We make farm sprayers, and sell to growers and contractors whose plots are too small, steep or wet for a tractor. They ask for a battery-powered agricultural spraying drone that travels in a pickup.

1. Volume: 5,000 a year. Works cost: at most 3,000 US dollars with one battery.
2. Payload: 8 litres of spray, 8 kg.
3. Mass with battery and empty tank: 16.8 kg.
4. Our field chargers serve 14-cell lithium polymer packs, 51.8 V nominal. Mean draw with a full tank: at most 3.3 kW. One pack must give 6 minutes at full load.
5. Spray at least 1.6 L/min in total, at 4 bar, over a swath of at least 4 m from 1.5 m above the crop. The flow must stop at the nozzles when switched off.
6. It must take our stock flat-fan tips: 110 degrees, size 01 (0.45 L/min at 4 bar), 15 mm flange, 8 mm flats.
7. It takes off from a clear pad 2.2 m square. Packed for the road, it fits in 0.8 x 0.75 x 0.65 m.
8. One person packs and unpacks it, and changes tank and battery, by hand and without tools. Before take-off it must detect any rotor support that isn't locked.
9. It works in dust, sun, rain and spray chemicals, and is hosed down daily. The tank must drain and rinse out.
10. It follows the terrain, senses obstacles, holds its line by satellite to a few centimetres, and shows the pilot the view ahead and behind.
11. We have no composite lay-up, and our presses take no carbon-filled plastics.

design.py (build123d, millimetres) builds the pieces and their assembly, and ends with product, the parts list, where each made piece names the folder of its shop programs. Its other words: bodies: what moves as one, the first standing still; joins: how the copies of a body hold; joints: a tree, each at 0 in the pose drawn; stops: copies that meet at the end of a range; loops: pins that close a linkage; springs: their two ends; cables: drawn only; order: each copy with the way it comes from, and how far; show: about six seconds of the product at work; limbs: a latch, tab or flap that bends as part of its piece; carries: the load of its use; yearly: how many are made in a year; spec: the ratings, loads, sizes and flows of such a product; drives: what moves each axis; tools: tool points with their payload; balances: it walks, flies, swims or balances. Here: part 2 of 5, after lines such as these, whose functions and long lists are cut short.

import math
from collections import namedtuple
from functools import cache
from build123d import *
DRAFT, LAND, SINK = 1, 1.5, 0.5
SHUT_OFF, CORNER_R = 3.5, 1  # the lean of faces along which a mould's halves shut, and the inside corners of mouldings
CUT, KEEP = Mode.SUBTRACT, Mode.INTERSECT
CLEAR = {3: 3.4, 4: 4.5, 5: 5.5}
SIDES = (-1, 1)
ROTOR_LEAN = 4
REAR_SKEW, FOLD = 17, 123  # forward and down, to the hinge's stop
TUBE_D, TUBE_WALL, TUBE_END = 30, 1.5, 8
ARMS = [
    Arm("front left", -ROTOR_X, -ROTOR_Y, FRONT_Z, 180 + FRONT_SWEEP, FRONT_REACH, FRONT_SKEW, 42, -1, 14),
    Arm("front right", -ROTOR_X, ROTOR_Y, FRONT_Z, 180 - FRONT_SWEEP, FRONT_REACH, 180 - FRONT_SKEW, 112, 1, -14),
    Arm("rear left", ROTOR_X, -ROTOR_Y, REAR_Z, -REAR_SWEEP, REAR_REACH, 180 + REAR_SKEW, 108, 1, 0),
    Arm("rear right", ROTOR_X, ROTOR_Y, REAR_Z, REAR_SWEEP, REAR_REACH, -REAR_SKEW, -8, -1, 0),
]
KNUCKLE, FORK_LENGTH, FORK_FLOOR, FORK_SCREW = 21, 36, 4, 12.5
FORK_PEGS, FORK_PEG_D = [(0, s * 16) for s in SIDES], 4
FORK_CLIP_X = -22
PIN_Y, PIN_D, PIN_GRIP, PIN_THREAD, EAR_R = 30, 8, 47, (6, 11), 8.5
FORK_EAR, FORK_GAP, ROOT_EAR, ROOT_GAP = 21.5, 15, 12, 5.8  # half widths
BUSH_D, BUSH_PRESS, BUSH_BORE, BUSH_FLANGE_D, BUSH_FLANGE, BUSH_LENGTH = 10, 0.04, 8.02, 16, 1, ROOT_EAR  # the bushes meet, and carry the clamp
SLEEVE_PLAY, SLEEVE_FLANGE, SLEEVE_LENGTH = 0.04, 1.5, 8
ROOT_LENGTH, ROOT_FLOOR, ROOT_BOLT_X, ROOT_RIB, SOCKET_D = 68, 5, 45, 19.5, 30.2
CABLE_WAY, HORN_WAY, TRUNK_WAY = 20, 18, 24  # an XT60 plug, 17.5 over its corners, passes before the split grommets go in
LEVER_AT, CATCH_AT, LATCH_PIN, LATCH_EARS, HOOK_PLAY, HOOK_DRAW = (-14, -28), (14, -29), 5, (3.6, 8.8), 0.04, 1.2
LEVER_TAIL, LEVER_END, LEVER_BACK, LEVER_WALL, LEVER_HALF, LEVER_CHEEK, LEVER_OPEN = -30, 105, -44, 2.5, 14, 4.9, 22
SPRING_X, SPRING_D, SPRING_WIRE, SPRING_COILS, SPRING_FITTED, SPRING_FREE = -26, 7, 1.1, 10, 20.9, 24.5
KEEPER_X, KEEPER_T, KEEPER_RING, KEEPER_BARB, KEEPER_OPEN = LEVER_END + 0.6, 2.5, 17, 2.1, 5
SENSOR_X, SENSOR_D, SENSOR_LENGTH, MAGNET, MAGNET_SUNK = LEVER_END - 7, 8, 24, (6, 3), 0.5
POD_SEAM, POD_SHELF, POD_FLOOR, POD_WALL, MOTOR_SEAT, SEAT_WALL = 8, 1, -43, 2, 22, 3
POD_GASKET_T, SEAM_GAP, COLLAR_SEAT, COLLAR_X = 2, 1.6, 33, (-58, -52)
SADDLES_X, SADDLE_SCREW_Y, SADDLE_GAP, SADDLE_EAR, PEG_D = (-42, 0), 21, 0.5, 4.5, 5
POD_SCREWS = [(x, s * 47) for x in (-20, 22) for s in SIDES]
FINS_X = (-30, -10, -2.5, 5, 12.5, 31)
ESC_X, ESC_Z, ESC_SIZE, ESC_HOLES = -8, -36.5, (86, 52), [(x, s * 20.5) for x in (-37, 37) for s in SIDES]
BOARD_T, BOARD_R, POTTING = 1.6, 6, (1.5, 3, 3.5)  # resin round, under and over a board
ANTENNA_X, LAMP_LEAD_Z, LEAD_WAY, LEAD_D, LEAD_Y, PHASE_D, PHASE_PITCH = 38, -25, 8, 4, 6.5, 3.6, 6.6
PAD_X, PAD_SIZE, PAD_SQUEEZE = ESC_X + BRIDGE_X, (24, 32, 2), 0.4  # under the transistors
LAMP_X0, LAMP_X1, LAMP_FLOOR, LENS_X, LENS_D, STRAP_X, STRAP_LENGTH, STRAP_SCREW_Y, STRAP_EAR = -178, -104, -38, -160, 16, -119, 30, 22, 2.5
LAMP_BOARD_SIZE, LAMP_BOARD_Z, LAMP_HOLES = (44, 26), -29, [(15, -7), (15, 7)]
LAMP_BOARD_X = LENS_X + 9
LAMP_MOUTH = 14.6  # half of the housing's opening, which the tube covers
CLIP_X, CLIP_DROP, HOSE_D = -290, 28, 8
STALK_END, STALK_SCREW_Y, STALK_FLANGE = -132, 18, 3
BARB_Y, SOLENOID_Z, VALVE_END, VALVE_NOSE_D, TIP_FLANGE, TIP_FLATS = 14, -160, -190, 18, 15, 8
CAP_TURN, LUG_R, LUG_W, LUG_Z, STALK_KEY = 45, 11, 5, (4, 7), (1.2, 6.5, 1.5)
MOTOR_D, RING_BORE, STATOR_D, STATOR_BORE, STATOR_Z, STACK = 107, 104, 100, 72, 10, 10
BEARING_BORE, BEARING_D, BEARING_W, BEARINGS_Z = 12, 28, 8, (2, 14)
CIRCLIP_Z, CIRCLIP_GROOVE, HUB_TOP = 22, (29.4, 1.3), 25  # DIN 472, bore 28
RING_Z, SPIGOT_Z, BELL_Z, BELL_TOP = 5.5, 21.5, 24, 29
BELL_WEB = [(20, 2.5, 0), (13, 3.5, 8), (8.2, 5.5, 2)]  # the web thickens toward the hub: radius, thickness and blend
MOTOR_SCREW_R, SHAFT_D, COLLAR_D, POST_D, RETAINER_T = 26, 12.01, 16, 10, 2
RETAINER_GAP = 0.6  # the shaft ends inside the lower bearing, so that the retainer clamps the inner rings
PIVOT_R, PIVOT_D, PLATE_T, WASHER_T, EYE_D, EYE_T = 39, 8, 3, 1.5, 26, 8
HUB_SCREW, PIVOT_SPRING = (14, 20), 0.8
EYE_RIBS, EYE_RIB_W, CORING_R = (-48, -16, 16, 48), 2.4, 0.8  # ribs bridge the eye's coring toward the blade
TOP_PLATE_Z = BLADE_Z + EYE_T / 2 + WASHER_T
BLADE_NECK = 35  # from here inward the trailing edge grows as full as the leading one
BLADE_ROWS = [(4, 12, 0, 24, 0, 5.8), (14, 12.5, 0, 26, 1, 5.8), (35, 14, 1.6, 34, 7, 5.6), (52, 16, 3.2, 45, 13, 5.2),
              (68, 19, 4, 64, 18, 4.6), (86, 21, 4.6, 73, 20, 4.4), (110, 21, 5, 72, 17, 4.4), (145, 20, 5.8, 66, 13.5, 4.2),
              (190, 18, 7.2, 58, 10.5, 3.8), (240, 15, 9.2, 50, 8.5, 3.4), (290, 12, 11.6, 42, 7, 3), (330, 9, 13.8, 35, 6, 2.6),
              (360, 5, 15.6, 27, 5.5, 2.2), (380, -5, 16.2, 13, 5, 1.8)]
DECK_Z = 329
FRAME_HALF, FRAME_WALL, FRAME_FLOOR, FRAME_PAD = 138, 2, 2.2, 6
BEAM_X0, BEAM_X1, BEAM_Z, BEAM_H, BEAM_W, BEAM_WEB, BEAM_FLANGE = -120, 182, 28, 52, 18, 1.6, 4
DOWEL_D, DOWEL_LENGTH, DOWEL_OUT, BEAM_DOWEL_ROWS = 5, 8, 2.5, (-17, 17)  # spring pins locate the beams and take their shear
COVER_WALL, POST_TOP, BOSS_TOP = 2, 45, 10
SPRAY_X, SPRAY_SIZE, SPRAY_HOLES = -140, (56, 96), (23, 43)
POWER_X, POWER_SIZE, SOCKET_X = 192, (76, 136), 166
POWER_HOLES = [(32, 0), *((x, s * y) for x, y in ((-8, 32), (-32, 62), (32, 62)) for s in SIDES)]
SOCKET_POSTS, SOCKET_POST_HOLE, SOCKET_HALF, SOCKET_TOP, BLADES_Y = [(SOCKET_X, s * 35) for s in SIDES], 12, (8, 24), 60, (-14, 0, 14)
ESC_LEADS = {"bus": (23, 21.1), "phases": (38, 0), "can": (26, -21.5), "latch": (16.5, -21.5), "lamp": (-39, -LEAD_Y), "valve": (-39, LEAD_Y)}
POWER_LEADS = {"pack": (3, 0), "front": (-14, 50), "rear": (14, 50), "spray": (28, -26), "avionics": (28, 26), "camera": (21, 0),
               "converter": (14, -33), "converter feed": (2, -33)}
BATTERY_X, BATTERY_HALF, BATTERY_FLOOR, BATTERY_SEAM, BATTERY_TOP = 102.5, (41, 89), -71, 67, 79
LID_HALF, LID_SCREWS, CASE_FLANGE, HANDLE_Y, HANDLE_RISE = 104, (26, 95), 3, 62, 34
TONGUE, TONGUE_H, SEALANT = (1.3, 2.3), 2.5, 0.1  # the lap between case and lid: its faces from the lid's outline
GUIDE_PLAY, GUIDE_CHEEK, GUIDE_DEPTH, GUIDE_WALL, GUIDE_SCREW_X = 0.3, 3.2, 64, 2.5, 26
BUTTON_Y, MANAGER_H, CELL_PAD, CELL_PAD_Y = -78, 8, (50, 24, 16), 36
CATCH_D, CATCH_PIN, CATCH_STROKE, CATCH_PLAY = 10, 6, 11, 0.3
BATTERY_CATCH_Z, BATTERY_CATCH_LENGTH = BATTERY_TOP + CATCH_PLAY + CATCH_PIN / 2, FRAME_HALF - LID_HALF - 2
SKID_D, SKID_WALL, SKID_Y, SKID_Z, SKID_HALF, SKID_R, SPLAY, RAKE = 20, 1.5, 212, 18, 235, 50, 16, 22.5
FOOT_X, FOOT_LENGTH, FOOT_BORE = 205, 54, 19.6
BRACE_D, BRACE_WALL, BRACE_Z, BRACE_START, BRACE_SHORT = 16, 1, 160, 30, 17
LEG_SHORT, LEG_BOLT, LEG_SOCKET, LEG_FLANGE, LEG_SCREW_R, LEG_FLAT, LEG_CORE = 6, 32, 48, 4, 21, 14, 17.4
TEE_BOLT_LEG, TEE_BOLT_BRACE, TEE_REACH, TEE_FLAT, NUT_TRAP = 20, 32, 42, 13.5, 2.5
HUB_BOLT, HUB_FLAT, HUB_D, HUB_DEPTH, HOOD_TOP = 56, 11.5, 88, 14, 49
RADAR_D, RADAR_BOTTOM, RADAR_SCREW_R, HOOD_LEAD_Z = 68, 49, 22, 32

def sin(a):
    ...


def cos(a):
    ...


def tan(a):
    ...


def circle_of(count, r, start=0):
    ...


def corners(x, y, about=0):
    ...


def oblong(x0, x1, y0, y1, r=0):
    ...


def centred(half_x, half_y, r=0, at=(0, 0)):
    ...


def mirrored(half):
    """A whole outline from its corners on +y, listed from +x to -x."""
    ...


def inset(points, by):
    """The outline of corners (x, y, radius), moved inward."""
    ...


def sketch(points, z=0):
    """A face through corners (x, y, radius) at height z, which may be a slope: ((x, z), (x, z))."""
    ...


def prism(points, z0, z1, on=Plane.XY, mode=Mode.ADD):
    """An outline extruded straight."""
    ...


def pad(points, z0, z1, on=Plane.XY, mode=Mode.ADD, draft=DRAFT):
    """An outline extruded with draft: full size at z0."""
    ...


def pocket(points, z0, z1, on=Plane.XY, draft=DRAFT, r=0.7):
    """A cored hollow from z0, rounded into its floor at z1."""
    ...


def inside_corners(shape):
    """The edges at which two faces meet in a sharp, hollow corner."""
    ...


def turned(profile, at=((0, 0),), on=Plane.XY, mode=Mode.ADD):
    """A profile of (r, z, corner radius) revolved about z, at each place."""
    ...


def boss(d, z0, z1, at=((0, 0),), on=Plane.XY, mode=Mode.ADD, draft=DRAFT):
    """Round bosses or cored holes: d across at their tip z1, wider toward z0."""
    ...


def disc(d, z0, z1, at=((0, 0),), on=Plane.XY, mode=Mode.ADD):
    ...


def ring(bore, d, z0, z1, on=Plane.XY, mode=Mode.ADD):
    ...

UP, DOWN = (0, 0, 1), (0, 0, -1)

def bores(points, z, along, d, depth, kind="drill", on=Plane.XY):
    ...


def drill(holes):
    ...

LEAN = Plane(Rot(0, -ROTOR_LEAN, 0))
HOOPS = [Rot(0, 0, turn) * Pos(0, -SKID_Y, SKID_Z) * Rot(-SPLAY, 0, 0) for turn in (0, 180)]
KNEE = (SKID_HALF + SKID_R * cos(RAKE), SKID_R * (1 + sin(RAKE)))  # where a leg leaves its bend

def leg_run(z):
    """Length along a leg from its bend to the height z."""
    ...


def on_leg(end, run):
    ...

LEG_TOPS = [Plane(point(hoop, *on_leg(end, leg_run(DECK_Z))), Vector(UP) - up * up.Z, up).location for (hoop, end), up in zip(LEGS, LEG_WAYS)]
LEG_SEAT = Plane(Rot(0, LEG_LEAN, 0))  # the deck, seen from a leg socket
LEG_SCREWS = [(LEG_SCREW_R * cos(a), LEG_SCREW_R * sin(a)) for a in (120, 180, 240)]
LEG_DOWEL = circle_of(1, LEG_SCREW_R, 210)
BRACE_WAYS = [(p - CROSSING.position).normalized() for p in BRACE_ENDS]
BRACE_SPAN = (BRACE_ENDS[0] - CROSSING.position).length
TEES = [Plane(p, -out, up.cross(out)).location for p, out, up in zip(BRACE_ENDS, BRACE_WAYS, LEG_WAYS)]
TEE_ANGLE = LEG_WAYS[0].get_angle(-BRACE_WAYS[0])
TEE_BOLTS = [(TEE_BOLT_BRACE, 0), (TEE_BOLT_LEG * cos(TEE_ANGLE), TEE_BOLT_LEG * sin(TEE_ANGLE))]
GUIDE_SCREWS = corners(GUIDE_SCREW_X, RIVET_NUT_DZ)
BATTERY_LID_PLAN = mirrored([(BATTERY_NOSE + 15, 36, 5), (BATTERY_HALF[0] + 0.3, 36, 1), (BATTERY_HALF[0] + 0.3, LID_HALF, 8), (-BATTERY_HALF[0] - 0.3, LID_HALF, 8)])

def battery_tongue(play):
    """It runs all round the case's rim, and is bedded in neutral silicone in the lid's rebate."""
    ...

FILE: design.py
def make_battery_lid():
    x, plan = BATTERY_HALF[0] + 0.3, BATTERY_LID_PLAN
    with BuildPart() as part:
        pad(plan, BATTERY_SEAM, BATTERY_TOP, draft=3)
        fillet(part.edges().group_by(Axis.Z)[-1], 2.5)
        pocket(inset(plan, COVER_WALL), BATTERY_SEAM, BATTERY_TOP - COVER_WALL, draft=3, r=CORNER_R)
        for foot, beside in corners(HANDLE_Y, 6):
            pad(centred(x - 1.4, 0.8, at=(0, foot + beside)), BATTERY_TOP - 1.5, BATTERY_SEAM + 0.5)  # ribs under the handle
        fillet(inside_corners(part.part).filter_by_position(Axis.Z, BATTERY_SEAM, BATTERY_TOP - COVER_WALL + 0.1), CORNER_R / 2)
        add(battery_tongue(SEALANT), mode=CUT)
        boss(10, BATTERY_TOP - 1, BATTERY_SEAM, corners(*LID_SCREWS))
        boss(6.5, BATTERY_TOP, BATTERY_SEAM + COVER_WALL, corners(*LID_SCREWS), mode=CUT)
        disc(3.2, BATTERY_SEAM, BATTERY_TOP, corners(*LID_SCREWS), mode=CUT)
        disc(CLEAR[4], BATTERY_SEAM, BATTERY_TOP, [(0, s * HANDLE_Y) for s in SIDES], mode=CUT)
        disc(12.4, BATTERY_SEAM, BATTERY_TOP, [(0, BUTTON_Y)], mode=CUT)  # power button
    return part.part


HANDLE_D, HANDLE_R = 8, 12
HANDLE_HOLES = bores([(0, s * HANDLE_Y) for s in SIDES], 0, UP, 4, 7.5, "tap")


def make_battery_handle():
    with BuildPart() as part:
        with BuildLine(Plane.YZ):
            FilletPolyline((-HANDLE_Y, 0), (-HANDLE_Y, HANDLE_RISE), (HANDLE_Y, HANDLE_RISE), (HANDLE_Y, 0), radius=HANDLE_R)
        with BuildSketch(Pos(0, -HANDLE_Y)):
            Circle(HANDLE_D / 2)
        sweep()
        drill(HANDLE_HOLES)
    return part.part


GUIDE_DRAFT, GUIDE_BOTTOM = 0.6, 1 - BEAM_H / 2
GUIDE_TOP = BATTERY_SEAM - CASE_FLANGE - BEAM_Z + (FRAME_HALF - LID_HALF) * tan(GUIDE_DRAFT)
GUIDE_CATCH = [(0, BATTERY_CATCH_Z - BEAM_Z)]


def pack_taper(y):
    """By how much the pack's wall has drawn in, at that height over the beam's middle."""
    return (BATTERY_SEAM - 1 - BEAM_Z - y) * tan(DRAFT)


def guide_cheek(y):
    """A cheek's inner face, at its root."""
    return BATTERY_HALF[0] - pack_taper(y) + GUIDE_PLAY - (GUIDE_DEPTH - 7) * tan(GUIDE_DRAFT)


@cache
def battery_guide_moulding():
    """Two cheeks and two ribs follow the pack's taper, and its flange rests on the ribs: y up from the beam's middle, z inward."""
    bottom, top, reach = GUIDE_BOTTOM, GUIDE_TOP, FRAME_HALF - BATTERY_HALF[1] - GUIDE_PLAY
    edge = lambda s, out: [(s * (guide_cheek(y) + out), y) for y in (bottom, top)]
    with BuildPart() as part:
        for s in SIDES:
            pad(oblong(s * 10, s * 13, bottom, top), 0, reach + 2, draft=GUIDE_DRAFT)
        prism([(bottom, reach + pack_taper(bottom)), (top - 2, reach + pack_taper(top - 2)), (top, reach - 1), (top, 60), (bottom, 60)], -20, 20, Plane.YZ, CUT)
        pad(edge(1, GUIDE_CHEEK) + edge(-1, GUIDE_CHEEK)[::-1], 0, GUIDE_WALL, draft=GUIDE_DRAFT)
        for s in SIDES:
            pad(edge(s, GUIDE_CHEEK) + edge(s, 0)[::-1], 0, GUIDE_DEPTH, draft=GUIDE_DRAFT)
        pad(centred(guide_cheek(0) + 2, 1.4), 0, reach - 2, draft=GUIDE_DRAFT)
        pad(oblong(-1.4, 1.4, 0, GUIDE_CATCH[0][1]), 0, BATTERY_CATCH_LENGTH - 1, draft=GUIDE_DRAFT)
        boss(CATCH_D + 5, 0, BATTERY_CATCH_LENGTH, GUIDE_CATCH, draft=GUIDE_DRAFT)
        fillet(inside_corners(part.part), CORNER_R)
        boss(CATCH_D - 1, 0, BATTERY_CATCH_LENGTH, GUIDE_CATCH, mode=CUT, draft=GUIDE_DRAFT)
        disc(CLEAR[4], 0, GUIDE_WALL, GUIDE_SCREWS, mode=CUT)
    return part.part


GUIDE_HOLES = bores(GUIDE_CATCH, 0, UP, CATCH_D, BATTERY_CATCH_LENGTH + 1, "ream")


def make_battery_guide():
    with BuildPart() as part:
        add(battery_guide_moulding())
        drill(GUIDE_HOLES)
    return part.part


# ======== Landing gear

LEG_LENGTH = leg_run(DECK_Z) - LEG_SHORT
HOOP_HOLES = [h for k in (0, 1) for h in (
    *bores([(0, -LEG_BOLT)], SKID_D / 2, DOWN, 4.2, SKID_D, on=Plane(HOOPS[0].inverse() * LEG_TOPS[k] * Plane.XZ.location)),
    *bores(TEE_BOLTS[1:], SKID_D / 2, DOWN, 4.2, SKID_D, on=Plane(HOOPS[0].inverse() * TEES[k])))]


def make_skid_hoop():
    (top_x, _, top_z), (knee_x, knee_z) = on_leg(1, LEG_LENGTH), KNEE
    with BuildPart() as part:
        with BuildLine(Plane.XZ):
            Line((-top_x, top_z), (-knee_x, knee_z))
            ThreePointArc((-knee_x, knee_z), (-SKID_HALF - SKID_R, SKID_R), (-SKID_HALF, 0))
            Line((-SKID_HALF, 0), (SKID_HALF, 0))
            ThreePointArc((SKID_HALF, 0), (SKID_HALF + SKID_R, SKID_R), KNEE)
            Line(KNEE, (top_x, top_z))
        with BuildSketch(Plane((-top_x, 0, top_z), (0, 1, 0), (sin(RAKE), 0, cos(RAKE)))):
            Circle(SKID_D / 2)
            Circle(SKID_D / 2 - SKID_WALL, mode=CUT)
        sweep()
        drill(HOOP_HOLES)
    return part.part


def make_foot():
    end, bore = FOOT_LENGTH / 2, FOOT_BORE / 2
    half = [(bore, end), (13, end), (SKID_Z - 1, end - 9, 3), (SKID_Z, 9), (SKID_Z, 3), (SKID_Z - 3, 1.5)]
    with BuildPart() as part:
        turned(mirrored(half), on=Plane.YZ)
    return part.part


LEG_FLANGE_PLAN = mirrored([(15, 14, 10), (-9, 24, 6), (-24.5, 14, 8)])


@cache
def leg_socket_casting():
    """z up along the leg; the flange lies under the deck."""
    with BuildPart() as part:
        pad(LEG_FLANGE_PLAN, 20, -20)
        prism(centred(60, 60), -40, -LEG_FLANGE, LEG_SEAT, CUT)
        boss(SKID_D + 5, 10, -LEG_SOCKET)
        pad(centred(4.5, LEG_FLAT + (10 + LEG_BOLT) * tan(0.6), 1), 10, -LEG_SOCKET, draft=0.6)
        prism(centred(60, 60), 0, 40, LEG_SEAT, CUT)
        boss(LEG_CORE, 10, -LEG_SOCKET, mode=CUT)
    return part.part


LEG_SOCKET_HOLES = [*bores([(0, 0)], -LEG_SOCKET, UP, SKID_D + 0.2, LEG_SOCKET + 7), *bores(LEG_SCREWS, 0, DOWN, CLEAR[4], LEG_FLANGE + 0.5, on=LEG_SEAT),
                    *bores(LEG_DOWEL, 0, DOWN, DOWEL_D, DOWEL_LENGTH - DOWEL_OUT, on=LEG_SEAT), *bores([(0, -LEG_BOLT)], LEG_FLAT + 0.1, DOWN, 4.2, 2 * LEG_FLAT + 1, on=Plane.XZ)]


def make_leg_socket():
    with BuildPart() as part:
        add(leg_socket_casting())
        drill(LEG_SOCKET_HOLES)
    return part.part


BRACE_HOLES = [h for x, on in ((HUB_BOLT, Plane.XY), (BRACE_SPAN - TEE_BOLT_BRACE, Plane.XZ)) for h in bores([(x, 0)], BRACE_D / 2, DOWN, 4.3, BRACE_D, on=on)]


def make_brace():
    with BuildPart() as part:
        ring(BRACE_D - 2 * BRACE_WALL, BRACE_D, BRACE_START, BRACE_SPAN - BRACE_SHORT, Plane.YZ)
        drill(BRACE_HOLES)
    return part.part


CLAMP_GAP = 0.3  # each half of a split clamp stops short of the tube's axis


def along(angle):
    """A plane whose z points level at that bearing."""
    return Plane((0, 0, 0), (-sin(angle), cos(angle), 0), (cos(angle), sin(angle), 0))


@cache
def make_tee_half():
    leg, brace = along(TEE_ANGLE), along(0)
    with BuildPart() as part:
        turned([(0, -20), (SKID_D / 2, -20), (SKID_D / 2 + 2.5, -18), (SKID_D / 2 + 2.5, 28), (SKID_D / 2, 30), (0, 30)], on=leg)
        turned([(0, 0), (BRACE_D / 2 + 2.5, 0), (BRACE_D / 2 + 2.5, TEE_REACH - 0.2), (BRACE_D / 2, TEE_REACH), (0, TEE_REACH)], on=brace)
        boss(9, 5, TEE_FLAT, TEE_BOLTS, draft=3)
        disc(SKID_D, -30, 40, on=leg, mode=CUT)
        disc(BRACE_D, 0, 50, on=brace, mode=CUT)
        disc(4.3, 0, TEE_FLAT, TEE_BOLTS, mode=CUT)
        split(bisect_by=Plane.XY.offset(CLAMP_GAP))
    return part.part


def make_tee_mate():
    """The other hand, with traps that hold the nuts."""
    with BuildPart() as part:
        mirror(make_tee_half(), Plane.XY)
        boss(10.5, -5, -TEE_FLAT - NUT_TRAP, TEE_BOLTS, draft=2)
        disc(SKID_D, -30, 40, on=along(TEE_ANGLE), mode=CUT)
        disc(BRACE_D, 0, 50, on=along(0), mode=CUT)
        for x, y in TEE_BOLTS:
            pad(circle_of(6, 4.02), -TEE_FLAT, -TEE_FLAT - NUT_TRAP, Plane((x, y, 0)), CUT, draft=-0.6)
        disc(4.3, -TEE_FLAT, 0, TEE_BOLTS, mode=CUT)
    return part.part


BRACE_BEARINGS = [math.degrees(math.atan2(w.Y, w.X)) for w in BRACE_WAYS]
HUB_BOLTS = [(HUB_BOLT * w.X, HUB_BOLT * w.Y) for w in BRACE_WAYS]
RADAR_SCREWS = circle_of(3, RADAR_SCREW_R)


def hub_shell(height):
    """A cup with four half sleeves; two of them clamp the braces."""
    turned([(0, 0), (HUB_D / 2, 0), (HUB_D / 2 - height * tan(3), height, 5), (0, height)])
    for bearing in BRACE_BEARINGS:
        turned([(0, 30), (BRACE_D / 2 + 2.5, 30), (BRACE_D / 2 + 2.5, 64), (BRACE_D / 2, 66), (0, 66)], on=along(bearing))
    boss(9, 5, HUB_FLAT, HUB_BOLTS, draft=3)
    turned([(0, -12), (HUB_D / 2 - 2.5 + 12 * tan(3), -12), (HUB_D / 2 - 2.5 - height * tan(3), height - 2.5, 2.5), (0, height - 2.5)], mode=CUT)
    for bearing in BRACE_BEARINGS:
        disc(BRACE_D, 30, 70, on=along(bearing), mode=CUT)
    disc(4.3, 0, HUB_FLAT, HUB_BOLTS, mode=CUT)
    prism(centred(90, 90), -20, CLAMP_GAP, mode=CUT)


HOOD_HOLES = bores([(0, HOOD_LEAD_Z)], HUB_D / 2, DOWN, 14, 7, on=along(180))  # radar lead


@cache
def radar_hood_moulding():
    with BuildPart() as part:
        hub_shell(HOOD_TOP)
    return part.part


def make_radar_hood():
    with BuildPart() as part:
        add(radar_hood_moulding())
        drill(HOOD_HOLES)
    return part.part


def make_radar_tray():
    with BuildPart() as part:
        hub_shell(HUB_DEPTH)
        disc(CLEAR[3], HUB_DEPTH - 3, HUB_DEPTH, RADAR_SCREWS, mode=CUT)
        disc(16, HUB_DEPTH - 3, HUB_DEPTH, mode=CUT)
    return part.part


# ======== Fold joint

def ears(profile, z0, z1):
    """Two ears of that profile, z0 to z1 on each side of the middle, thinning away from the joint face."""
    reach = 60
    lean = reach * tan(DRAFT)
    for s in SIDES:
        plate = [(-reach, z0 + lean), (0, z0), (reach, z0 + lean), (reach, z1 - lean), (0, z1), (-reach, z1 - lean)]
        thickness = Solid.extrude(Plane.XZ.offset(-reach) * sketch([(x, s * z) for x, z in plate]), (0, -2 * reach, 0))
        add(Solid.extrude(sketch(profile, -reach), (0, 0, 2 * reach)) & thickness)


def hinge_ear(back):
    """An eye round the pin, webbed to its own side of the joint as far as x = back."""
    s = math.copysign(1, back)
    return [(back, 12), (back, 17), (s * 4, PIN_Y + EAR_R - 0.3), (0, PIN_Y + EAR_R), (-s * EAR_R, PIN_Y + EAR_R - 0.3, EAR_R - 0.4),
            (-s * EAR_R, PIN_Y - EAR_R + 0.3, EAR_R - 0.4), (0, PIN_Y - EAR_R), (0, 12)]


MILL_STOCK = 0.5


@cache
def hinge_fork_casting():
    x, y = LEVER_AT
    with BuildPart() as part:
        pad(centred(KNUCKLE, KNUCKLE, 5), 0, -FORK_LENGTH, Plane.YZ)
        ears(hinge_ear(4 - FORK_LENGTH), FORK_GAP - MILL_STOCK, FORK_EAR)
        ears([(0, -19), (0, y - 6), (x - 5.5, y - 5.5, 5), (x - 6, -24), (-31, -23), (-31, -19)], *LATCH_EARS)
        pocket(centred(KNUCKLE - 3, KNUCKLE - 3, 3), 0, FORK_FLOOR - FORK_LENGTH, Plane.YZ, draft=1.5)
        boss(CABLE_WAY, FORK_FLOOR - FORK_LENGTH, -FORK_LENGTH, on=Plane.YZ, mode=CUT, draft=3)
        boss(FORK_PEG_D, -FORK_LENGTH, -FORK_LENGTH - 2.5, FORK_PEGS, Plane.YZ, draft=1.5)
    return part.part


FORK_CLIP_SEATS = [Rot(turn, 0, 0) * Pos(0, 0, -KNUCKLE) * Rot(0, DRAFT, 0) * Pos(FORK_CLIP_X, 0) * Rot(0, 0, turn) for turn in (0, 180)]  # either face may lie below
FORK_HOLES = [*bores(corners(FORK_SCREW, FORK_SCREW), -FORK_LENGTH, UP, CLEAR[4], FORK_FLOOR + 1, on=Plane.YZ),
              *bores([(0, PIN_Y)], FORK_EAR, DOWN, PIN_D, 2 * FORK_EAR + 1, "ream"), *bores([(0, PIN_Y)], FORK_EAR, DOWN, BUSH_D, FORK_EAR - FORK_GAP + 1, "ream"),
              *bores([LEVER_AT], LATCH_EARS[1], DOWN, LATCH_PIN, 2 * LATCH_EARS[1] + 1, "ream"),
              *(h for face in FORK_CLIP_SEATS for h in bores([(0, 0)], 0, UP, 3, 5, "tap", Plane(face)))]
FORK_MILLED_Y = KNUCKLE + 0.2  # the gap between the ears is milled down to here
FORK_MOUTH = (EAR_R - 2, 14)  # from here the gap widens at this angle, to lead the arm in


def make_hinge_fork():
    x, angle = FORK_MOUTH
    with BuildPart() as part:
        add(hinge_fork_casting())
        prism(mirrored([(x + 6, FORK_GAP + 6 * tan(angle)), (x, FORK_GAP), (-FORK_LENGTH, FORK_GAP)]), -50, -FORK_MILLED_Y, Plane.XZ, CUT)
        drill(FORK_HOLES)
    return part.part


STOP_R = (PIN_Y - KNUCKLE) / (sin(FOLD - 90) - cos(FOLD - 90) * tan(DRAFT))  # the tooth that meets the fork's wall when folded
ROOT_MILLED_Y = KNUCKLE + 0.2
ROOT_MOUTH, ROOT_THROAT = 12.5, (ROOT_FLOOR + MILL_STOCK) / 2  # a rounded fairlead for the cable's braided sleeve


@cache
def arm_root_casting():
    x, y = CATCH_AT
    eye = hinge_ear(40)
    with BuildPart() as part:
        pad(centred(KNUCKLE, KNUCKLE, 5), 0, ROOT_FLOOR, Plane.YZ)
        boss(SOCKET_D + 5, 1, ROOT_LENGTH, on=Plane.YZ)
        pad(centred(4.5, ROOT_RIB + ROOT_BOLT_X * tan(0.6), 1), 0, ROOT_LENGTH - 10, Plane.YZ, draft=0.6)
        ears([*eye[:2], (7, PIN_Y + 7), (4, PIN_Y + STOP_R - 1), (0, PIN_Y + STOP_R), *eye[3:]], ROOT_GAP, ROOT_EAR + MILL_STOCK)
        ears([(0, -14), (0, y - 6), (x + 5.5, y - 5.5, 5), (x + 12, -14)], *LATCH_EARS)
        boss(SOCKET_D - 3, ROOT_LENGTH, ROOT_FLOOR + MILL_STOCK, on=Plane.YZ, mode=CUT)
        turned([(0, 0), (ROOT_MOUTH, 0), (CABLE_WAY / 2 - 0.5, ROOT_THROAT, 2), (ROOT_MOUTH, 2 * ROOT_THROAT), (0, 2 * ROOT_THROAT)], on=Plane.YZ, mode=CUT)
    return part.part


ROOT_HOLES = [*bores([(0, PIN_Y)], ROOT_EAR, DOWN, BUSH_D, 2 * ROOT_EAR + 1, "ream"), *bores([CATCH_AT], LATCH_EARS[1], DOWN, LATCH_PIN, 2 * LATCH_EARS[1] + 1, "ream"),
              *(h for s in SIDES for h in bores([(ROOT_BOLT_X, 0)], s * (ROOT_RIB + 0.1), (0, 0, -s), 4, 6, "tap"))]


def make_arm_root():
    with BuildPart() as part:
        add(arm_root_casting())
        for s in SIDES:
            prism(oblong(-12, 45, ROOT_MILLED_Y, 50), s * ROOT_EAR, s * 25, mode=CUT)
        r = SOCKET_D / 2
        turned([(0, ROOT_FLOOR), (r, ROOT_FLOOR), (r, ROOT_LENGTH - 0.5), (r + 0.5, ROOT_LENGTH), (0, ROOT_LENGTH)], on=Plane.YZ, mode=CUT)
        drill(ROOT_HOLES)
    return part.part


BUSH_R = (BUSH_D + BUSH_PRESS) / 2
BUSH_OUTLINE = [(BUSH_R - 0.3, -BUSH_LENGTH), (BUSH_R, 0.3 - BUSH_LENGTH), (BUSH_R, 0), (BUSH_FLANGE_D / 2, 0), (BUSH_FLANGE_D / 2, BUSH_FLANGE)]


def make_hinge_bush():
    with BuildPart() as part:
        turned([(BUSH_BORE / 2, -BUSH_LENGTH), *BUSH_OUTLINE, (BUSH_BORE / 2, BUSH_FLANGE)])
    return part.part


SLEEVE_R = (BUSH_D - SLEEVE_PLAY) / 2
SLEEVE_OUTLINE = [(SLEEVE_R - 0.2, -SLEEVE_LENGTH), (SLEEVE_R, 0.2 - SLEEVE_LENGTH), (SLEEVE_R, 0), (BUSH_FLANGE_D / 2, 0), (BUSH_FLANGE_D / 2, SLEEVE_FLANGE)]


def make_thrust_sleeve():
    """It slides in the fork's ear, and passes the disc springs' force on to the arm."""
    with BuildPart() as part:
        turned([(BUSH_BORE / 2, -SLEEVE_LENGTH), *SLEEVE_OUTLINE, (BUSH_BORE / 2, SLEEVE_FLANGE)])
    return part.part


@cache
def latch_lever_casting():
    """A channel whose cheeks hook over the catch pin. The pin lies outside the pivot's line, so its 1500 N at full thrust draw the lever shut.
    The hook's mouth is a ramp that draws the joint together; the section under it is stressed to 55 MPa.
    The jigs for the latch's three holes locate on the hook and on the joint faces, which keeps the hook's play."""
    (px, py), (cx, cy), r = LEVER_AT, CATCH_AT, LATCH_PIN / 2
    edge, inner = -KNUCKLE - 1.5, LEVER_BACK + LEVER_WALL
    heel = py + (-KNUCKLE - LEVER_TAIL * tan(DRAFT) - py - (px - LEVER_TAIL) * sin(LEVER_OPEN)) / cos(LEVER_OPEN)  # meets the fork when open
    side = Plane((0, 0, 0), (1, 0, 0), (0, 1, 0))
    with BuildPart() as part:
        pad(oblong(LEVER_TAIL - 0.2, LEVER_END, -LEVER_HALF, LEVER_HALF, 1.5), LEVER_BACK, edge, side)
        pad(centred(150, LEVER_HALF - LEVER_CHEEK), inner, edge, side, CUT, draft=-DRAFT)
        prism([(LEVER_TAIL - 1, heel), (LEVER_TAIL, heel), (px - 4, edge), (cx - 6, edge), (cx - r - 0.5, cy - r, 2), (cx + r + HOOK_PLAY - 0.04, cy - r, 2.4),
               (cx + r + HOOK_PLAY + 0.02, cy + 1), (cx + r + HOOK_DRAW, edge), (34, edge), (60, inner + 4), (LEVER_END + 1, inner + 2), (LEVER_END + 1, 0), (LEVER_TAIL - 1, 0)], -20, 20, mode=CUT)
        boss(4, inner - 1, inner + 3, [(SPRING_X, 0)], side, draft=2)
        boss(MAGNET[0] + 0.1, inner, inner - MAGNET_SUNK, [(SENSOR_X, 0)], side, CUT, draft=3)
    return part.part


LEVER_HOLES = bores([LEVER_AT], LEVER_HALF, DOWN, LATCH_PIN + 0.05, 2 * LEVER_HALF + 1, "ream")


def make_latch_lever():
    with BuildPart() as part:
        add(latch_lever_casting())
        drill(LEVER_HOLES)
    return part.part


def make_latch_spring():
    with BuildPart() as part:
        ring(SPRING_D - 2 * SPRING_WIRE, SPRING_D, 0, SPRING_FITTED)
    return part.part


LEVER_SIDE = Plane((SENSOR_X, 0, 0), (1, 0, 0), (0, -1, 0))
KEEPER_ROOT, KEEPER_TIP = -TUBE_D / 2 - 3.5, LEVER_BACK - 12


@cache
def latch_keeper_moulding():
    """The latch's safety catch: a ring on the tube, with a tongue that snaps over the lever's end. A thumb bends it aside with about 10 N."""
    face, back = KEEPER_X, KEEPER_X + KEEPER_T
    with BuildPart() as part:
        boss(TUBE_D + 4.4, back, back - KEEPER_RING, on=Plane.YZ)
        pad(oblong(KEEPER_ROOT, -14, -7, 7, 1), back, back - KEEPER_RING, Plane.YZ)
        pad(oblong(KEEPER_TIP, -16, -6, 6, 1), back, face, Plane.YZ)
        loft([Plane.YZ * sketch(oblong(LEVER_BACK - 0.3 - lean - run, LEVER_BACK - 0.3 - lean, -half, half), x)
              for x, lean, run, half in ((face, 0, 6, 5.5), (face - KEEPER_BARB, 0.04, 1, 5.3))], ruled=True)
        boss(TUBE_D + 0.05, back, back - KEEPER_RING, on=Plane.YZ, mode=CUT, draft=0.5)
    return part.part


KEEPER_HOLES = bores([(0, 0)], -KEEPER_ROOT, DOWN, SENSOR_D + 0.1, 5, on=LEVER_SIDE)


def make_latch_keeper():
    with BuildPart() as part:
        add(latch_keeper_moulding())
        drill(KEEPER_HOLES)
    return part.part


def arm_tube(pair):
    """Drilled for the root's screws and the latch sensor of both arms of the pair, so that it serves left and right."""
    reach = pair[0].reach
    with BuildPart() as part:
        ring(TUBE_D - 2 * TUBE_WALL, TUBE_D, ROOT_FLOOR - reach, TUBE_END, Plane.YZ)
        for arm in pair:
            hinge = Pos(-reach, 0, 0) * Rot(arm.roll, 0, 0)
            disc(4.2, -20, 20, [(ROOT_BOLT_X, 0)], Plane(hinge), CUT)
            disc(SENSOR_D + 0.1, 0, 20, on=Plane(hinge * LEVER_SIDE.location), mode=CUT)
        disc(PEG_D + 0.2, -20, 0, [(x, 0) for x in SADDLES_X], mode=CUT)
    return part.part


def make_front_tube():
    return arm_tube(ARMS[:2])


def make_rear_tube():
    return arm_tube(ARMS[2:])


# ======== Pod

POD_PLAN = mirrored([(68, 22, 12), (34, 56, 40), (-58, 56, 44)])
POD_TOP_PLAN = mirrored([(54, 23, 20), (24, 53, 40), (-54, 53, 42)])
TROUGH_PLANS = [mirrored([(66, 19, 8), (46, 38, 14), (-56, 38, 24)]), mirrored([(64, 15, 8), (46, 31, 14), (-56, 31, 16)]),
                mirrored([(34, 20, 8), (27, 29, 6), (-56, 29, 12)])]
MOTOR_SCREWS = circle_of(4, MOTOR_SCREW_R, 45)
SADDLE_SCREWS = [(x, s * SADDLE_SCREW_Y) for x in SADDLES_X for s in SIDES]
PHASE_WAY_X = 44
PHASE_WAY, LEAN_DRAFT = centred(4.8, 12, 3.5, (PHASE_WAY_X, 0)), ROTOR_LEAN + 2  # the motor's MR60 plug passes


def mount_body(wall, deck):
    faces = [sketch(inset(POD_PLAN, wall), POD_SEAM), sketch(inset(POD_PLAN, wall + LAND * tan(DRAFT)), POD_SEAM + LAND), LEAN * sketch(inset(POD_TOP_PLAN, wall * 0.7), MOTOR_SEAT - deck)]
    return Solid.make_loft([f.outer_wire() for f in faces], ruled=True)

@cache
def motor_mount_casting():
    with BuildPart() as part:
        for x in SADDLES_X:
            pad(centred(3, SADDLE_SCREW_Y, at=(x, 0)), 30, SADDLE_GAP)
        boss(8, 30, SADDLE_GAP, SADDLE_SCREWS)
        boss(6.5, 30, POD_SHELF + POD_WALL, POD_SCREWS)
        prism(centred(90, 90), MOTOR_SEAT - 1.5, 60, LEAN, CUT)
        add(mount_body(0, 0).cut(mount_body(2.5, SEAT_WALL)))
        disc(TUBE_D, -70, TUBE_END, on=Plane.YZ, mode=CUT)
        disc(COLLAR_SEAT, -70, COLLAR_X[1] + 0.5, on=Plane.YZ, mode=CUT)
        # A spigot centres the motor; the cup in it takes the shaft's screw and keeps the pod shut
        turned([(0, -5.6), (10.5, -5.6), (LIP_R + 0.3, -2.5), (LIP_R - 0.3, 1.3), (0, 1.3)], on=LEAN.offset(MOTOR_SEAT))
        turned([(0, -3.6), (8.5, -3.6, 1), (9.8, 1.3), (0, 1.3)], on=LEAN.offset(MOTOR_SEAT), mode=CUT)
        pad(PHASE_WAY, MOTOR_SEAT, MOTOR_SEAT - SEAT_WALL, LEAN, CUT, LEAN_DRAFT)
    return part.part


MOUNT_HOLES = [*bores(MOTOR_SCREWS, MOTOR_SEAT, DOWN, CLEAR[4], SEAT_WALL + 1, on=LEAN), *bores(SADDLE_SCREWS, SADDLE_GAP, UP, 4, 10, "tap"),
               *bores(POD_SCREWS, POD_SHELF + POD_WALL, UP, 3, 7.5, "tap")]


def make_motor_mount():
    with BuildPart() as part:
        add(motor_mount_casting())
        drill(MOUNT_HOLES)
    return part.part


def strap(length, wall, screw_y, ear, ear_half, gap):
    """A half ring over the arm tube, with two ears that stop short of its axis by the gap."""
    r = TUBE_D / 2
    turned([(0, -length / 2), (r, -length / 2), (r + wall, 1 - length / 2), (r + wall, length / 2 - 1), (r, length / 2), (0, length / 2)], on=Plane.YZ)
    pad(centred(ear_half, screw_y + 5, 3), gap, gap + ear, draft=3)
    disc(TUBE_D, -length, length, on=Plane.YZ, mode=CUT)
    prism(centred(40, 40), -30, gap, mode=CUT)


def make_tube_clamp():
    """Its peg enters the tube and sets the motor upright."""
    with BuildPart() as part:
        strap(13, 3, SADDLE_SCREW_Y + 0.5, SADDLE_EAR, 5, SADDLE_GAP)
        boss(PEG_D - 0.3, TUBE_D / 2 + 1, TUBE_D / 2 - 2, draft=3)
        boss(CLEAR[4], SADDLE_GAP + SADDLE_EAR, 0, [(0, s * SADDLE_SCREW_Y) for s in SIDES], mode=CUT, draft=2)
    return part.part


def trough(wall):
    upper, knee, floor = TROUGH_PLANS
    faces = [sketch(inset(upper, wall), POD_SHELF + wall), LEAN * sketch(inset(knee, wall), -28 + 0.6 * wall), LEAN * sketch(inset(floor, wall), POD_FLOOR + wall)]
    return Solid.make_loft([f.outer_wire() for f in faces], ruled=True)


ESC_SCREWS = [(ESC_X + x, y) for x, y in ESC_HOLES]
CASE_BACK = -54.5  # its wall at the lamp's lead
STALK_SCREWS = [(0, s * STALK_SCREW_Y) for s in SIDES]
CASE_RIM, NOTCH_R = POD_SEAM - SEAM_GAP, COLLAR_SEAT / 2
TUBE_NOTCH = [(s * (NOTCH_R + z * tan(SHUT_OFF)), z, r) for s, z, r in ((-1, POD_SEAM, 0), (-1, -NOTCH_R, NOTCH_R - 0.1), (1, -NOTCH_R, NOTCH_R - 0.1), (1, POD_SEAM, 0))]
PEDESTAL = ESC_Z - PAD_SIZE[2] + PAD_SQUEEZE
CASE_LEADS = [(s * LEAD_Y, LAMP_LEAD_Z) for s in SIDES]  # lamp, valve


@cache
def controller_case_casting():
    with BuildPart() as part:
        for x in FINS_X:
            reach = 46 if abs(x) > 20 else 52
            loft([sketch(centred(1.5, reach, at=(x, 0)), POD_SHELF), sketch(centred(1.2, 39, at=(x, 0)), -14), sketch(centred(0.9, 28, at=(x, 0)), -32)], ruled=True)
        pad(POD_PLAN, CASE_RIM, POD_SHELF, draft=1.5)
        add(trough(0))
        boss(10, -30, POD_FLOOR, [(ANTENNA_X, 0)], LEAN, draft=6)
        pad(inset(POD_PLAN, POD_WALL), CASE_RIM, POD_SHELF + POD_WALL, mode=CUT, draft=3)
        add(trough(POD_WALL), mode=CUT)
        boss(6, POD_FLOOR + 1, ESC_Z, ESC_SCREWS, LEAN, draft=6)
        pad(centred(PAD_SIZE[0] / 2 + 0.5, PAD_SIZE[1] / 2 + 0.5, 2, (PAD_X, 0)), POD_FLOOR + 1, PEDESTAL, LEAN, draft=LEAN_DRAFT)
        boss(6, POD_FLOOR + 1, PEDESTAL, STALK_SCREWS, LEAN, draft=LEAN_DRAFT)
        prism(TUBE_NOTCH, -70, -45, Plane.YZ, CUT)
    return part.part


CASE_HOLES = [*bores(POD_SCREWS, POD_SHELF + POD_WALL, DOWN, CLEAR[3], 3), *bores(ESC_SCREWS, ESC_Z, DOWN, 3, 8, "tap", LEAN),
              *bores(STALK_SCREWS, POD_FLOOR, UP, 3, 6, "tap", LEAN),
              *bores([(ANTENNA_X, 0)], POD_FLOOR, UP, 5, 10, "tap", LEAN), *bores(CASE_LEADS, CASE_BACK - 1, UP, LEAD_WAY, 4.5, on=Plane.YZ)]


def make_controller_case():
    with BuildPart() as part:
        add(controller_case_casting())
        drill(CASE_HOLES)
    return part.part


def make_pod_gasket():
    """A band in the pod's seam, with a lip that keeps it in the case and a collar round the tube; squeezed by a fifth."""
    low, high = (POD_SEAM - (SEAM_GAP + s * POD_GASKET_T) / 2 for s in (1, -1))
    with BuildPart() as part:
        prism(POD_PLAN, low, high)
        pad(inset(POD_PLAN, POD_WALL + 0.1), low, low - 1.5, draft=5)
        prism(inset(POD_PLAN, POD_WALL + 1.4), low - 2, high, mode=CUT)
        prism([(y, min(z, high), r) for y, z, r in inset(TUBE_NOTCH, -0.2)], *COLLAR_X, Plane.YZ)
        disc(COLLAR_SEAT + 0.3, *COLLAR_X, on=Plane.YZ)
        disc(TUBE_D - 0.4, *COLLAR_X, on=Plane.YZ, mode=CUT)
    return part.part


def bare_board(size, holes, *openings):
    """openings: (diameter, places) of terminals and posts."""
    with BuildPart() as part:
        with BuildSketch():
            RectangleRounded(*size, BOARD_R)
            with Locations(holes):
                Circle(1.6, mode=CUT)
            for d, places in openings:
                with Locations(places):
                    Circle(d / 2, mode=CUT)
        extrude(amount=BOARD_T)
    return part.part


def make_controller_board():
    x, y = ESC_LEADS["phases"]
    return bare_board(ESC_SIZE, ESC_HOLES, (PHASE_D, [(x, y + k * PHASE_PITCH) for k in (-1, 0, 1)]))


def make_lamp_board():
    return bare_board(LAMP_BOARD_SIZE, LAMP_HOLES)


POWER_POST_HOLES = [(x - POWER_X, y) for x, y in SOCKET_POSTS]
ARM_PLUGS, XT60_HALF = [(POWER_LEADS[end][0], s * POWER_LEADS[end][1]) for end in ("front", "rear") for s in SIDES], (8, 4.2)
XT30_HALF = (2.7, 5.2)
FLIGHT_CONVERTER, FLIGHT_CONVERTER_AT = (25.4, 25.4, 10), (10.5, 31.5)  # soldered to the board; it stands out of the resin
POWER_PLUGS = [*(centred(*XT60_HALF, at=plug) for plug in ARM_PLUGS), centred(*XT30_HALF, at=POWER_LEADS["converter feed"]),
               centred(FLIGHT_CONVERTER[0] / 2, FLIGHT_CONVERTER[1] / 2, at=FLIGHT_CONVERTER_AT)]


def make_power_board():
    return bare_board(POWER_SIZE, POWER_HOLES, (4.4, [(POWER_LEADS["pack"][0], y) for y in BLADES_Y]), (SOCKET_POST_HOLE, POWER_POST_HOLES))


def make_spray_board():
    return bare_board(SPRAY_SIZE, corners(*SPRAY_HOLES))


# ======== Lamp, hose clip and nozzle stalk

STRAP_SCREWS = [(STRAP_X, s * STRAP_SCREW_Y) for s in SIDES]
LAMP_SCREWS = [(LAMP_BOARD_X + x, y) for x, y in LAMP_HOLES]
LAMP_SADDLE_D = TUBE_D + 2 * SEALANT  # the housing's rim is bedded on the tube all round, in neutral silicone


@cache
def lamp_housing_moulding():
    plan = oblong(LAMP_X0, LAMP_X1, -18, 18, 4)
    with BuildPart() as part:
        pad(plan, 0, LAMP_FLOOR, draft=2)
        fillet(part.edges().group_by(Axis.Z)[0], 2.5)
        boss(6.5, 0, -10, STRAP_SCREWS)
        pad(centred(1.2, STRAP_SCREW_Y, at=(STRAP_X, 0)), 0, -9)
        pocket(oblong(LAMP_X0 + COVER_WALL, LAMP_X1 - COVER_WALL, -LAMP_MOUTH, LAMP_MOUTH, 2), 0, LAMP_FLOOR + COVER_WALL, draft=2, r=0.6)
        boss(6, LAMP_FLOOR + 1, LAMP_BOARD_Z, LAMP_SCREWS)
        disc(LAMP_SADDLE_D, LAMP_X0 - 1, LAMP_X1 + 1, on=Plane.YZ, mode=CUT)
        boss(2.2, 0, -8.5, STRAP_SCREWS, mode=CUT, draft=0.6)
        boss(2.2, LAMP_BOARD_Z, LAMP_FLOOR, LAMP_SCREWS, mode=CUT, draft=0.6)
        disc(LENS_D + 0.2, LAMP_FLOOR, LAMP_FLOOR + COVER_WALL, [(LENS_X, 0)], mode=CUT)
    return part.part


LAMP_HOUSING_HOLES = bores([(0, LAMP_LEAD_Z)], LAMP_X1, DOWN, LEAD_WAY, 4, on=Plane.YZ)


def make_lamp_housing():
    with BuildPart() as part:
        add(lamp_housing_moulding())
        drill(LAMP_HOUSING_HOLES)
    return part.part


def make_lamp_strap():
    with BuildPart() as part:
        strap(STRAP_LENGTH, 2.5, STRAP_SCREW_Y, STRAP_EAR, 7, 0)
        disc(3.2, 0, 4, [(0, y) for _, y in STRAP_SCREWS], mode=CUT)
    return part.part


@cache
def make_lamp_lens():
    r = LENS_D / 2
    with BuildPart() as part:
        turned([(0, -14), (r - 0.6, -14, 6), (r, 0), (r + 2.5, 0), (r + 2.5, 1.2), (r - 1.4, 1.2), (r - 2.1, -12.5, 4.5), (0, -12.5)])
    return part.part


def make_hose_clip():
    """z along the tube, y up."""
    with BuildPart() as part:
        with BuildSketch():
            Circle(TUBE_D / 2 + 2.2)
            with Locations((0, -CLIP_DROP)):
                Circle(HOSE_D / 2 + 2.5)
                Rectangle(3, CLIP_DROP, align=(Align.CENTER, Align.MIN))
                Circle(HOSE_D / 2 + 0.5, mode=CUT)
            Circle(TUBE_D / 2 + 0.05, mode=CUT)
        extrude(amount=3, both=True, taper=DRAFT)
    return part.part


def make_stalk():
    """A key on its end clocks the valve."""
    with BuildPart() as part:
        pad(centred(14, STALK_SCREW_Y + 6, 10), POD_FLOOR, POD_FLOOR - STALK_FLANGE)
        turned([(0, POD_FLOOR), (13, POD_FLOOR), (8.6, POD_FLOOR - 14, 10), (7.6, STALK_END), (0, STALK_END)])
        pad(centred(*STALK_KEY[:2]), STALK_END, STALK_END - STALK_KEY[2])
        turned([(0, POD_FLOOR), (10.5, POD_FLOOR), (6.1, POD_FLOOR - 14, 10), (5.1, STALK_END + 3), (0, STALK_END + 3)], mode=CUT)
        boss(CLEAR[4], STALK_END - STALK_KEY[2], STALK_END + 3, mode=CUT, draft=0.6)
        disc(CLEAR[3], POD_FLOOR - STALK_FLANGE, POD_FLOOR, STALK_SCREWS, mode=CUT)
    return part.part


TIE_Z, TIE_LEAD_X = STALK_END + 20, -10
TIP_GASKET, TIP_GASKET_T, TIP_FLANGE_T = (8, VALVE_NOSE_D + 0.3), 2, 2
TIP_Z = -0.8 * TIP_GASKET_T  # below the valve's end, with the gasket squeezed
CAP_TOP, CAP_SEAT, CAP_BORE = 11, TIP_Z - TIP_FLANGE_T, VALVE_NOSE_D - 0.4  # the bore at the seat; the valve's nose has 0.2 of play


def cap_bore(mode):
    """The cap's hollow, which tapers along the windows, with a groove by which each of the valve's lugs comes in."""
    mouth = CAP_BORE / 2 + (LUG_Z[1] + 0.5 - CAP_SEAT) * tan(SHUT_OFF)
    turned([(0, CAP_SEAT), (CAP_BORE / 2, CAP_SEAT), (mouth, LUG_Z[1] + 0.5), (mouth + 0.05, CAP_TOP), (0, CAP_TOP)], mode=mode)
    pad(centred(LUG_R + 0.9, LUG_W / 2 + 0.7), CAP_TOP, LUG_Z[0] - 1, mode=mode, draft=SHUT_OFF)


def cap_windows(mode):
    """The windows into which the lugs turn, as far as their end walls."""
    for turn in (0, 180):
        pad([(8.6, LUG_W / 2), (6.6, -6), (15, -6), (15, LUG_W / 2)], LUG_Z[1], CAP_SEAT - 9, Plane(Rot(0, 0, CAP_TURN + turn)), mode, draft=-0.6)


def make_nozzle_cap():
    """A bayonet wing cap for flat-fan tips with the usual 15 mm flange and 8 mm flats."""
    seat, r = CAP_SEAT, VALVE_NOSE_D / 2
    with BuildPart() as part:
        turned([(0, CAP_TOP), (r + 3, CAP_TOP), (r + 2.6, seat - 3, 2), (7.6, seat - 3), (7.2, seat - 9), (0, seat - 9)])
        pad(centred(LUG_R + 3.2, LUG_W / 2 + 2.8, 2), CAP_TOP, LUG_Z[0] - 3)
        for turn in (0, 90):
            on = Plane(Rot(0, 0, turn))
            loft([on * sketch(centred(half, t, 1), z) for half, t, z in ((20, 1.9, CAP_TOP), (19.6, 1.5, -2), (10, 1.2, seat - 7))], ruled=True)
        cap_bore(CUT)
        cap_windows(CUT)
        pad(centred(TIP_FLATS / 2 + 0.1, 5.5, 2.5), seat, seat - 9, mode=CUT, draft=-DRAFT)
    return part.part


def make_tip_gasket():
    with BuildPart() as part:
        ring(*TIP_GASKET, 0, TIP_GASKET_T)
    return part.part


# ======== Motor

CARRIER_R, CARRIER_RIM, LIP_R, TURN_STOCK = 52, 5, 12, 0.6
STATOR_SEAT = STATOR_BORE - 0.04  # glue gap
BEARING_SEAT = BEARING_D - 0.01  # M7


def carrier_drains(mode):
    """Four gutters lead water from round the hub, under the stator's seat, into the vents."""
    for k in range(4):
        pad(oblong(MOTOR_SCREW_R, PHASE_WAY_X, -3, 3), 0, 3, Plane(Rot(0, 0, 90 * k)), mode, draft=3)


@cache
def stator_carrier_casting():
    seat, bore = STATOR_BORE / 2 + TURN_STOCK, BEARING_D / 2 - TURN_STOCK
    with BuildPart() as part:
        turned([(LIP_R, 0), (CARRIER_R, 0), (CARRIER_R - 0.1, CARRIER_RIM), (CARRIER_R - 2, CARRIER_RIM), (CARRIER_R - 2.2, 2), (seat + 1.6, 2),
                (seat + 1.2, STATOR_Z + 0.4), (seat, STATOR_Z + 0.4), (seat - 0.2, STATOR_Z + STACK), (seat - 2.4, STATOR_Z + STACK), (seat - 2.9, 2),
                (18, 2), (17.4, HUB_TOP), (bore + 0.2, HUB_TOP), (bore - 0.3, BEARINGS_Z[0] + 0.4), (LIP_R + 0.1, BEARINGS_Z[0] + 0.4)])
        for k in range(4):
            pad(oblong(17, seat - 2, -1.3, 1.3), 1, 8, Plane(Rot(0, 0, 45 + 90 * k)), draft=2)
        boss(8, 1, 9, MOTOR_SCREWS, draft=2)
        boss(9, 2, 0, circle_of(4, MOTOR_SCREW_R), mode=CUT, draft=3)
        for k in range(12):  # 2000 mm2 of vents under the windings, open at the rim; one takes the phase leads
            pad(oblong(seat + 2.6, CARRIER_R + 6, -7.2, 7.2, 3), CARRIER_RIM, 0, Plane(Rot(0, 0, 30 * k)), CUT, draft=3)
        carrier_drains(CUT)
    return part.part


CARRIER_HOLES = bores(MOTOR_SCREWS, 0, UP, 4, 10.5, "tap")


def make_stator_carrier():
    with BuildPart() as part:
        add(stator_carrier_casting())
        r, seat, top = BEARING_SEAT / 2, STATOR_SEAT / 2, STATOR_Z + STACK
        turned([(0, BEARINGS_Z[0]), (r, BEARINGS_Z[0]), (r, HUB_TOP - 0.4), (r + 0.4, HUB_TOP), (0, HUB_TOP)], mode=CUT)  # seats of two 6001 bearings
        disc(CIRCLIP_GROOVE[0], CIRCLIP_Z, CIRCLIP_Z + CIRCLIP_GROOVE[1], mode=CUT)
        turned([(seat - 0.4, top), (seat, top - 0.4), (seat, STATOR_Z), (seat + 5, STATOR_Z), (seat + 5, top)], mode=CUT)
        drill(CARRIER_HOLES)
    return part.part


SPACER_BORE, SPACER_D, SPACER_LENGTH = 12.1, 16, BEARINGS_Z[1] - BEARINGS_Z[0] - BEARING_W


def make_bearing_spacer():
    """Between the inner rings, so that the retainer's screw clamps through solid metal."""
    with BuildPart() as part:
        ring(SPACER_BORE, SPACER_D, 0, SPACER_LENGTH)
    return part.part


HUB_SCREWS = corners(*HUB_SCREW)
SPIGOT_D, BELL_BORE = RING_BORE + 0.09, SHAFT_D - 0.04


@cache
def bell_casting():
    r, spigot = MOTOR_D / 2, SPIGOT_D / 2 + TURN_STOCK
    with BuildPart() as part:
        turned([(5.2, BELL_TOP), (r - 0.8, BELL_TOP), (r - 0.1, BELL_TOP - 0.7), (r, BELL_Z - 0.3), (spigot, BELL_Z - 0.3), (spigot - 0.1, SPIGOT_Z), (spigot - 2.6, SPIGOT_Z),
                (spigot - 2.9, BELL_TOP - 2.5, 1), *((x, BELL_TOP - thick, blend) for x, thick, blend in BELL_WEB), (8.1, CIRCLIP_Z - 0.3), (5.5, CIRCLIP_Z - 0.3)])
        boss(8, BELL_TOP - 1, SPIGOT_Z, HUB_SCREWS, draft=2)
        boss(16, BELL_TOP, BELL_TOP - 2.5, circle_of(10, PIVOT_R), mode=CUT, draft=3)  # vents; two take the pivot pins' heads
    return part.part


BELL_HOLES = bores(HUB_SCREWS, BELL_TOP, DOWN, 4, 9, "tap")


def make_bell():
    with BuildPart() as part:
        add(bell_casting())
        r = SPIGOT_D / 2
        turned([(r - 0.4, SPIGOT_Z), (r, SPIGOT_Z + 0.4), (r, BELL_Z), (r + 4, BELL_Z), (r + 4, SPIGOT_Z)], mode=CUT)
        disc(20, CIRCLIP_Z - 1, CIRCLIP_Z, mode=CUT)
        disc(BELL_BORE, CIRCLIP_Z, BELL_TOP, mode=CUT)
        drill(BELL_HOLES)
    return part.part


def make_rotor_ring():
    with BuildPart() as part:
        ring(RING_BORE, MOTOR_D, RING_Z, BELL_Z)
        chamfer(part.edges().filter_by(GeomType.CIRCLE).group_by(Axis.Z)[-1].sort_by(SortBy.RADIUS)[0], 0.5)
    return part.part


SHAFT_END, COLLAR_TOP, POST_TOP_Z = BEARINGS_Z[0] + RETAINER_GAP, BELL_TOP + PLATE_T, TOP_PLATE_Z + PLATE_T
SHAFT_HOLES = bores([(0, 0)], SHAFT_END, UP, 5, 10, "tap")


def make_motor_shaft():
    """Lift passes from the bell to the collar, and through retainer and spacer to the upper bearing and its circlip. The post centres the top plate."""
    r = SHAFT_D / 2
    with BuildPart() as part:
        turned([(0, SHAFT_END), (r - 0.5, SHAFT_END), (r, SHAFT_END + 0.5), (r, BELL_TOP), (COLLAR_D / 2, BELL_TOP), (COLLAR_D / 2, COLLAR_TOP),
                (POST_D / 2, COLLAR_TOP), (POST_D / 2, POST_TOP_Z - 0.5), (POST_D / 2 - 0.5, POST_TOP_Z), (0, POST_TOP_Z)])
        drill(SHAFT_HOLES)
    return part.part


RETAINER_D, RETAINER_HOLE = 16, 5.3


def make_shaft_retainer():
    with BuildPart() as part:
        ring(RETAINER_HOLE, RETAINER_D, 0, RETAINER_T)
    return part.part


# ======== Propeller

PLATE_END = PIVOT_R + EYE_D / 2
PIVOT_HOLES = [(s * PIVOT_R, 0) for s in SIDES]
LOWER_PLATE = mirrored([(PLATE_END, 11, 10), (18, 28, 8), (-18, 28, 8), (-PLATE_END, 11, 10)])
TOP_PLATE = centred(PLATE_END, EYE_D / 2, 12)
LOWER_PLATE_HOLES = [(COLLAR_D + 0.2, [(0, 0)]), (CLEAR[4], HUB_SCREWS)]
TOP_PLATE_HOLES = [(POST_D + 0.3, [(0, 0)]), (PIVOT_D + 0.25, PIVOT_HOLES)]


def hub_plate(outline, holes):
    with BuildPart() as part:
        prism(outline, 0, PLATE_T)
        for d, at in holes:
            disc(d, 0, PLATE_T, at, mode=CUT)
    return part.part


def make_lower_hub_plate():
    return hub_plate(LOWER_PLATE, [*LOWER_PLATE_HOLES, (PIVOT_D, PIVOT_HOLES)])


def make_top_hub_plate():
    return hub_plate(TOP_PLATE, TOP_PLATE_HOLES)


PIVOT_LENGTH = POST_TOP_Z - BELL_TOP + PIVOT_SPRING  # its screw comes tight on its end, and a wave spring gives the blade its friction
PIVOT_PROFILE = [(0, -2.5), (6.5, -2.5), (6.5, 0), (PIVOT_D / 2 + 0.02, 0), (PIVOT_D / 2 + 0.02, PIVOT_LENGTH - 0.4), (PIVOT_D / 2 - 0.3, PIVOT_LENGTH), (0, PIVOT_LENGTH)]
PIVOT_PIN_HOLES = bores([(0, 0)], PIVOT_LENGTH, DOWN, 5, 11, "tap")


def make_pivot_pin():
    """Knurled under its head, so that it can't turn in the lower plate."""
    with BuildPart() as part:
        turned(PIVOT_PROFILE)
        drill(PIVOT_PIN_HOLES)
    return part.part


def make_blade_washer():
    with BuildPart() as part:
        ring(PIVOT_D + 0.3, EYE_D - 1, 0, WASHER_T)
    return part.part


def aerofoil(row, spin):
    """A cambered section with a land at both edges."""
    x, lead_y, lead_z, chord, pitch, thick = row
    land = 0.5
    at = lambda u, lift: Vector(x, spin * (lead_y - u * chord), lead_z - u * chord * tan(pitch) + lift)
    share = 0.5 + 0.4 * min(x / 80, 1)  # the root is symmetric; camber grows outward
    blunt = max(1 - (x / BLADE_NECK) ** 2, 0)
    skins = [[at(0, s * land), at(0.03, s * (land + (1.55 - 0.22 * blunt) * t)), at(0.45 + 0.52 * blunt, s * (land + (1.1 + 0.22 * blunt) * t)), at(1, s * land)]
             for s, t in ((1, (thick - 2 * land) * share), (-1, (thick - 2 * land) * (1 - share)))]
    upper, lower = skins
    return Wire([Edge.make_bezier(*upper), Edge.make_line(upper[-1], lower[-1]), Edge.make_bezier(*lower[::-1]), Edge.make_line(lower[0], upper[0])])


def blade(spin):
    with BuildPart() as part:
        add(Solid.make_loft([aerofoil(row, spin) for row in BLADE_ROWS]))
        turned([(0, -EYE_T / 2), (EYE_D / 2 - 0.2, -EYE_T / 2), (EYE_D / 2, 0.2), (EYE_D / 2 - 0.2, EYE_T / 2), (0, EYE_T / 2)])
        for s in SIDES:
            turned([(7.2, s * EYE_T / 2), (7.5, s * 1.5), (9.5, s * 1.5), (9.8, s * EYE_T / 2)], mode=CUT)  # coring
            for angle in EYE_RIBS:
                pad(oblong(6, 11, -EYE_RIB_W / 2, EYE_RIB_W / 2), 0, s * EYE_T / 2, Plane(Rot(0, 0, angle)))
        fillet(inside_corners(part.part).filter_by(lambda edge: (edge @ 0.5).length < EYE_D / 2 - 2), CORING_R)
        disc(PIVOT_D + 0.25, -EYE_T, EYE_T, mode=CUT)
    return part.part


def make_ccw_blade():
    return blade(1)


def make_cw_blade():
    return blade(-1)
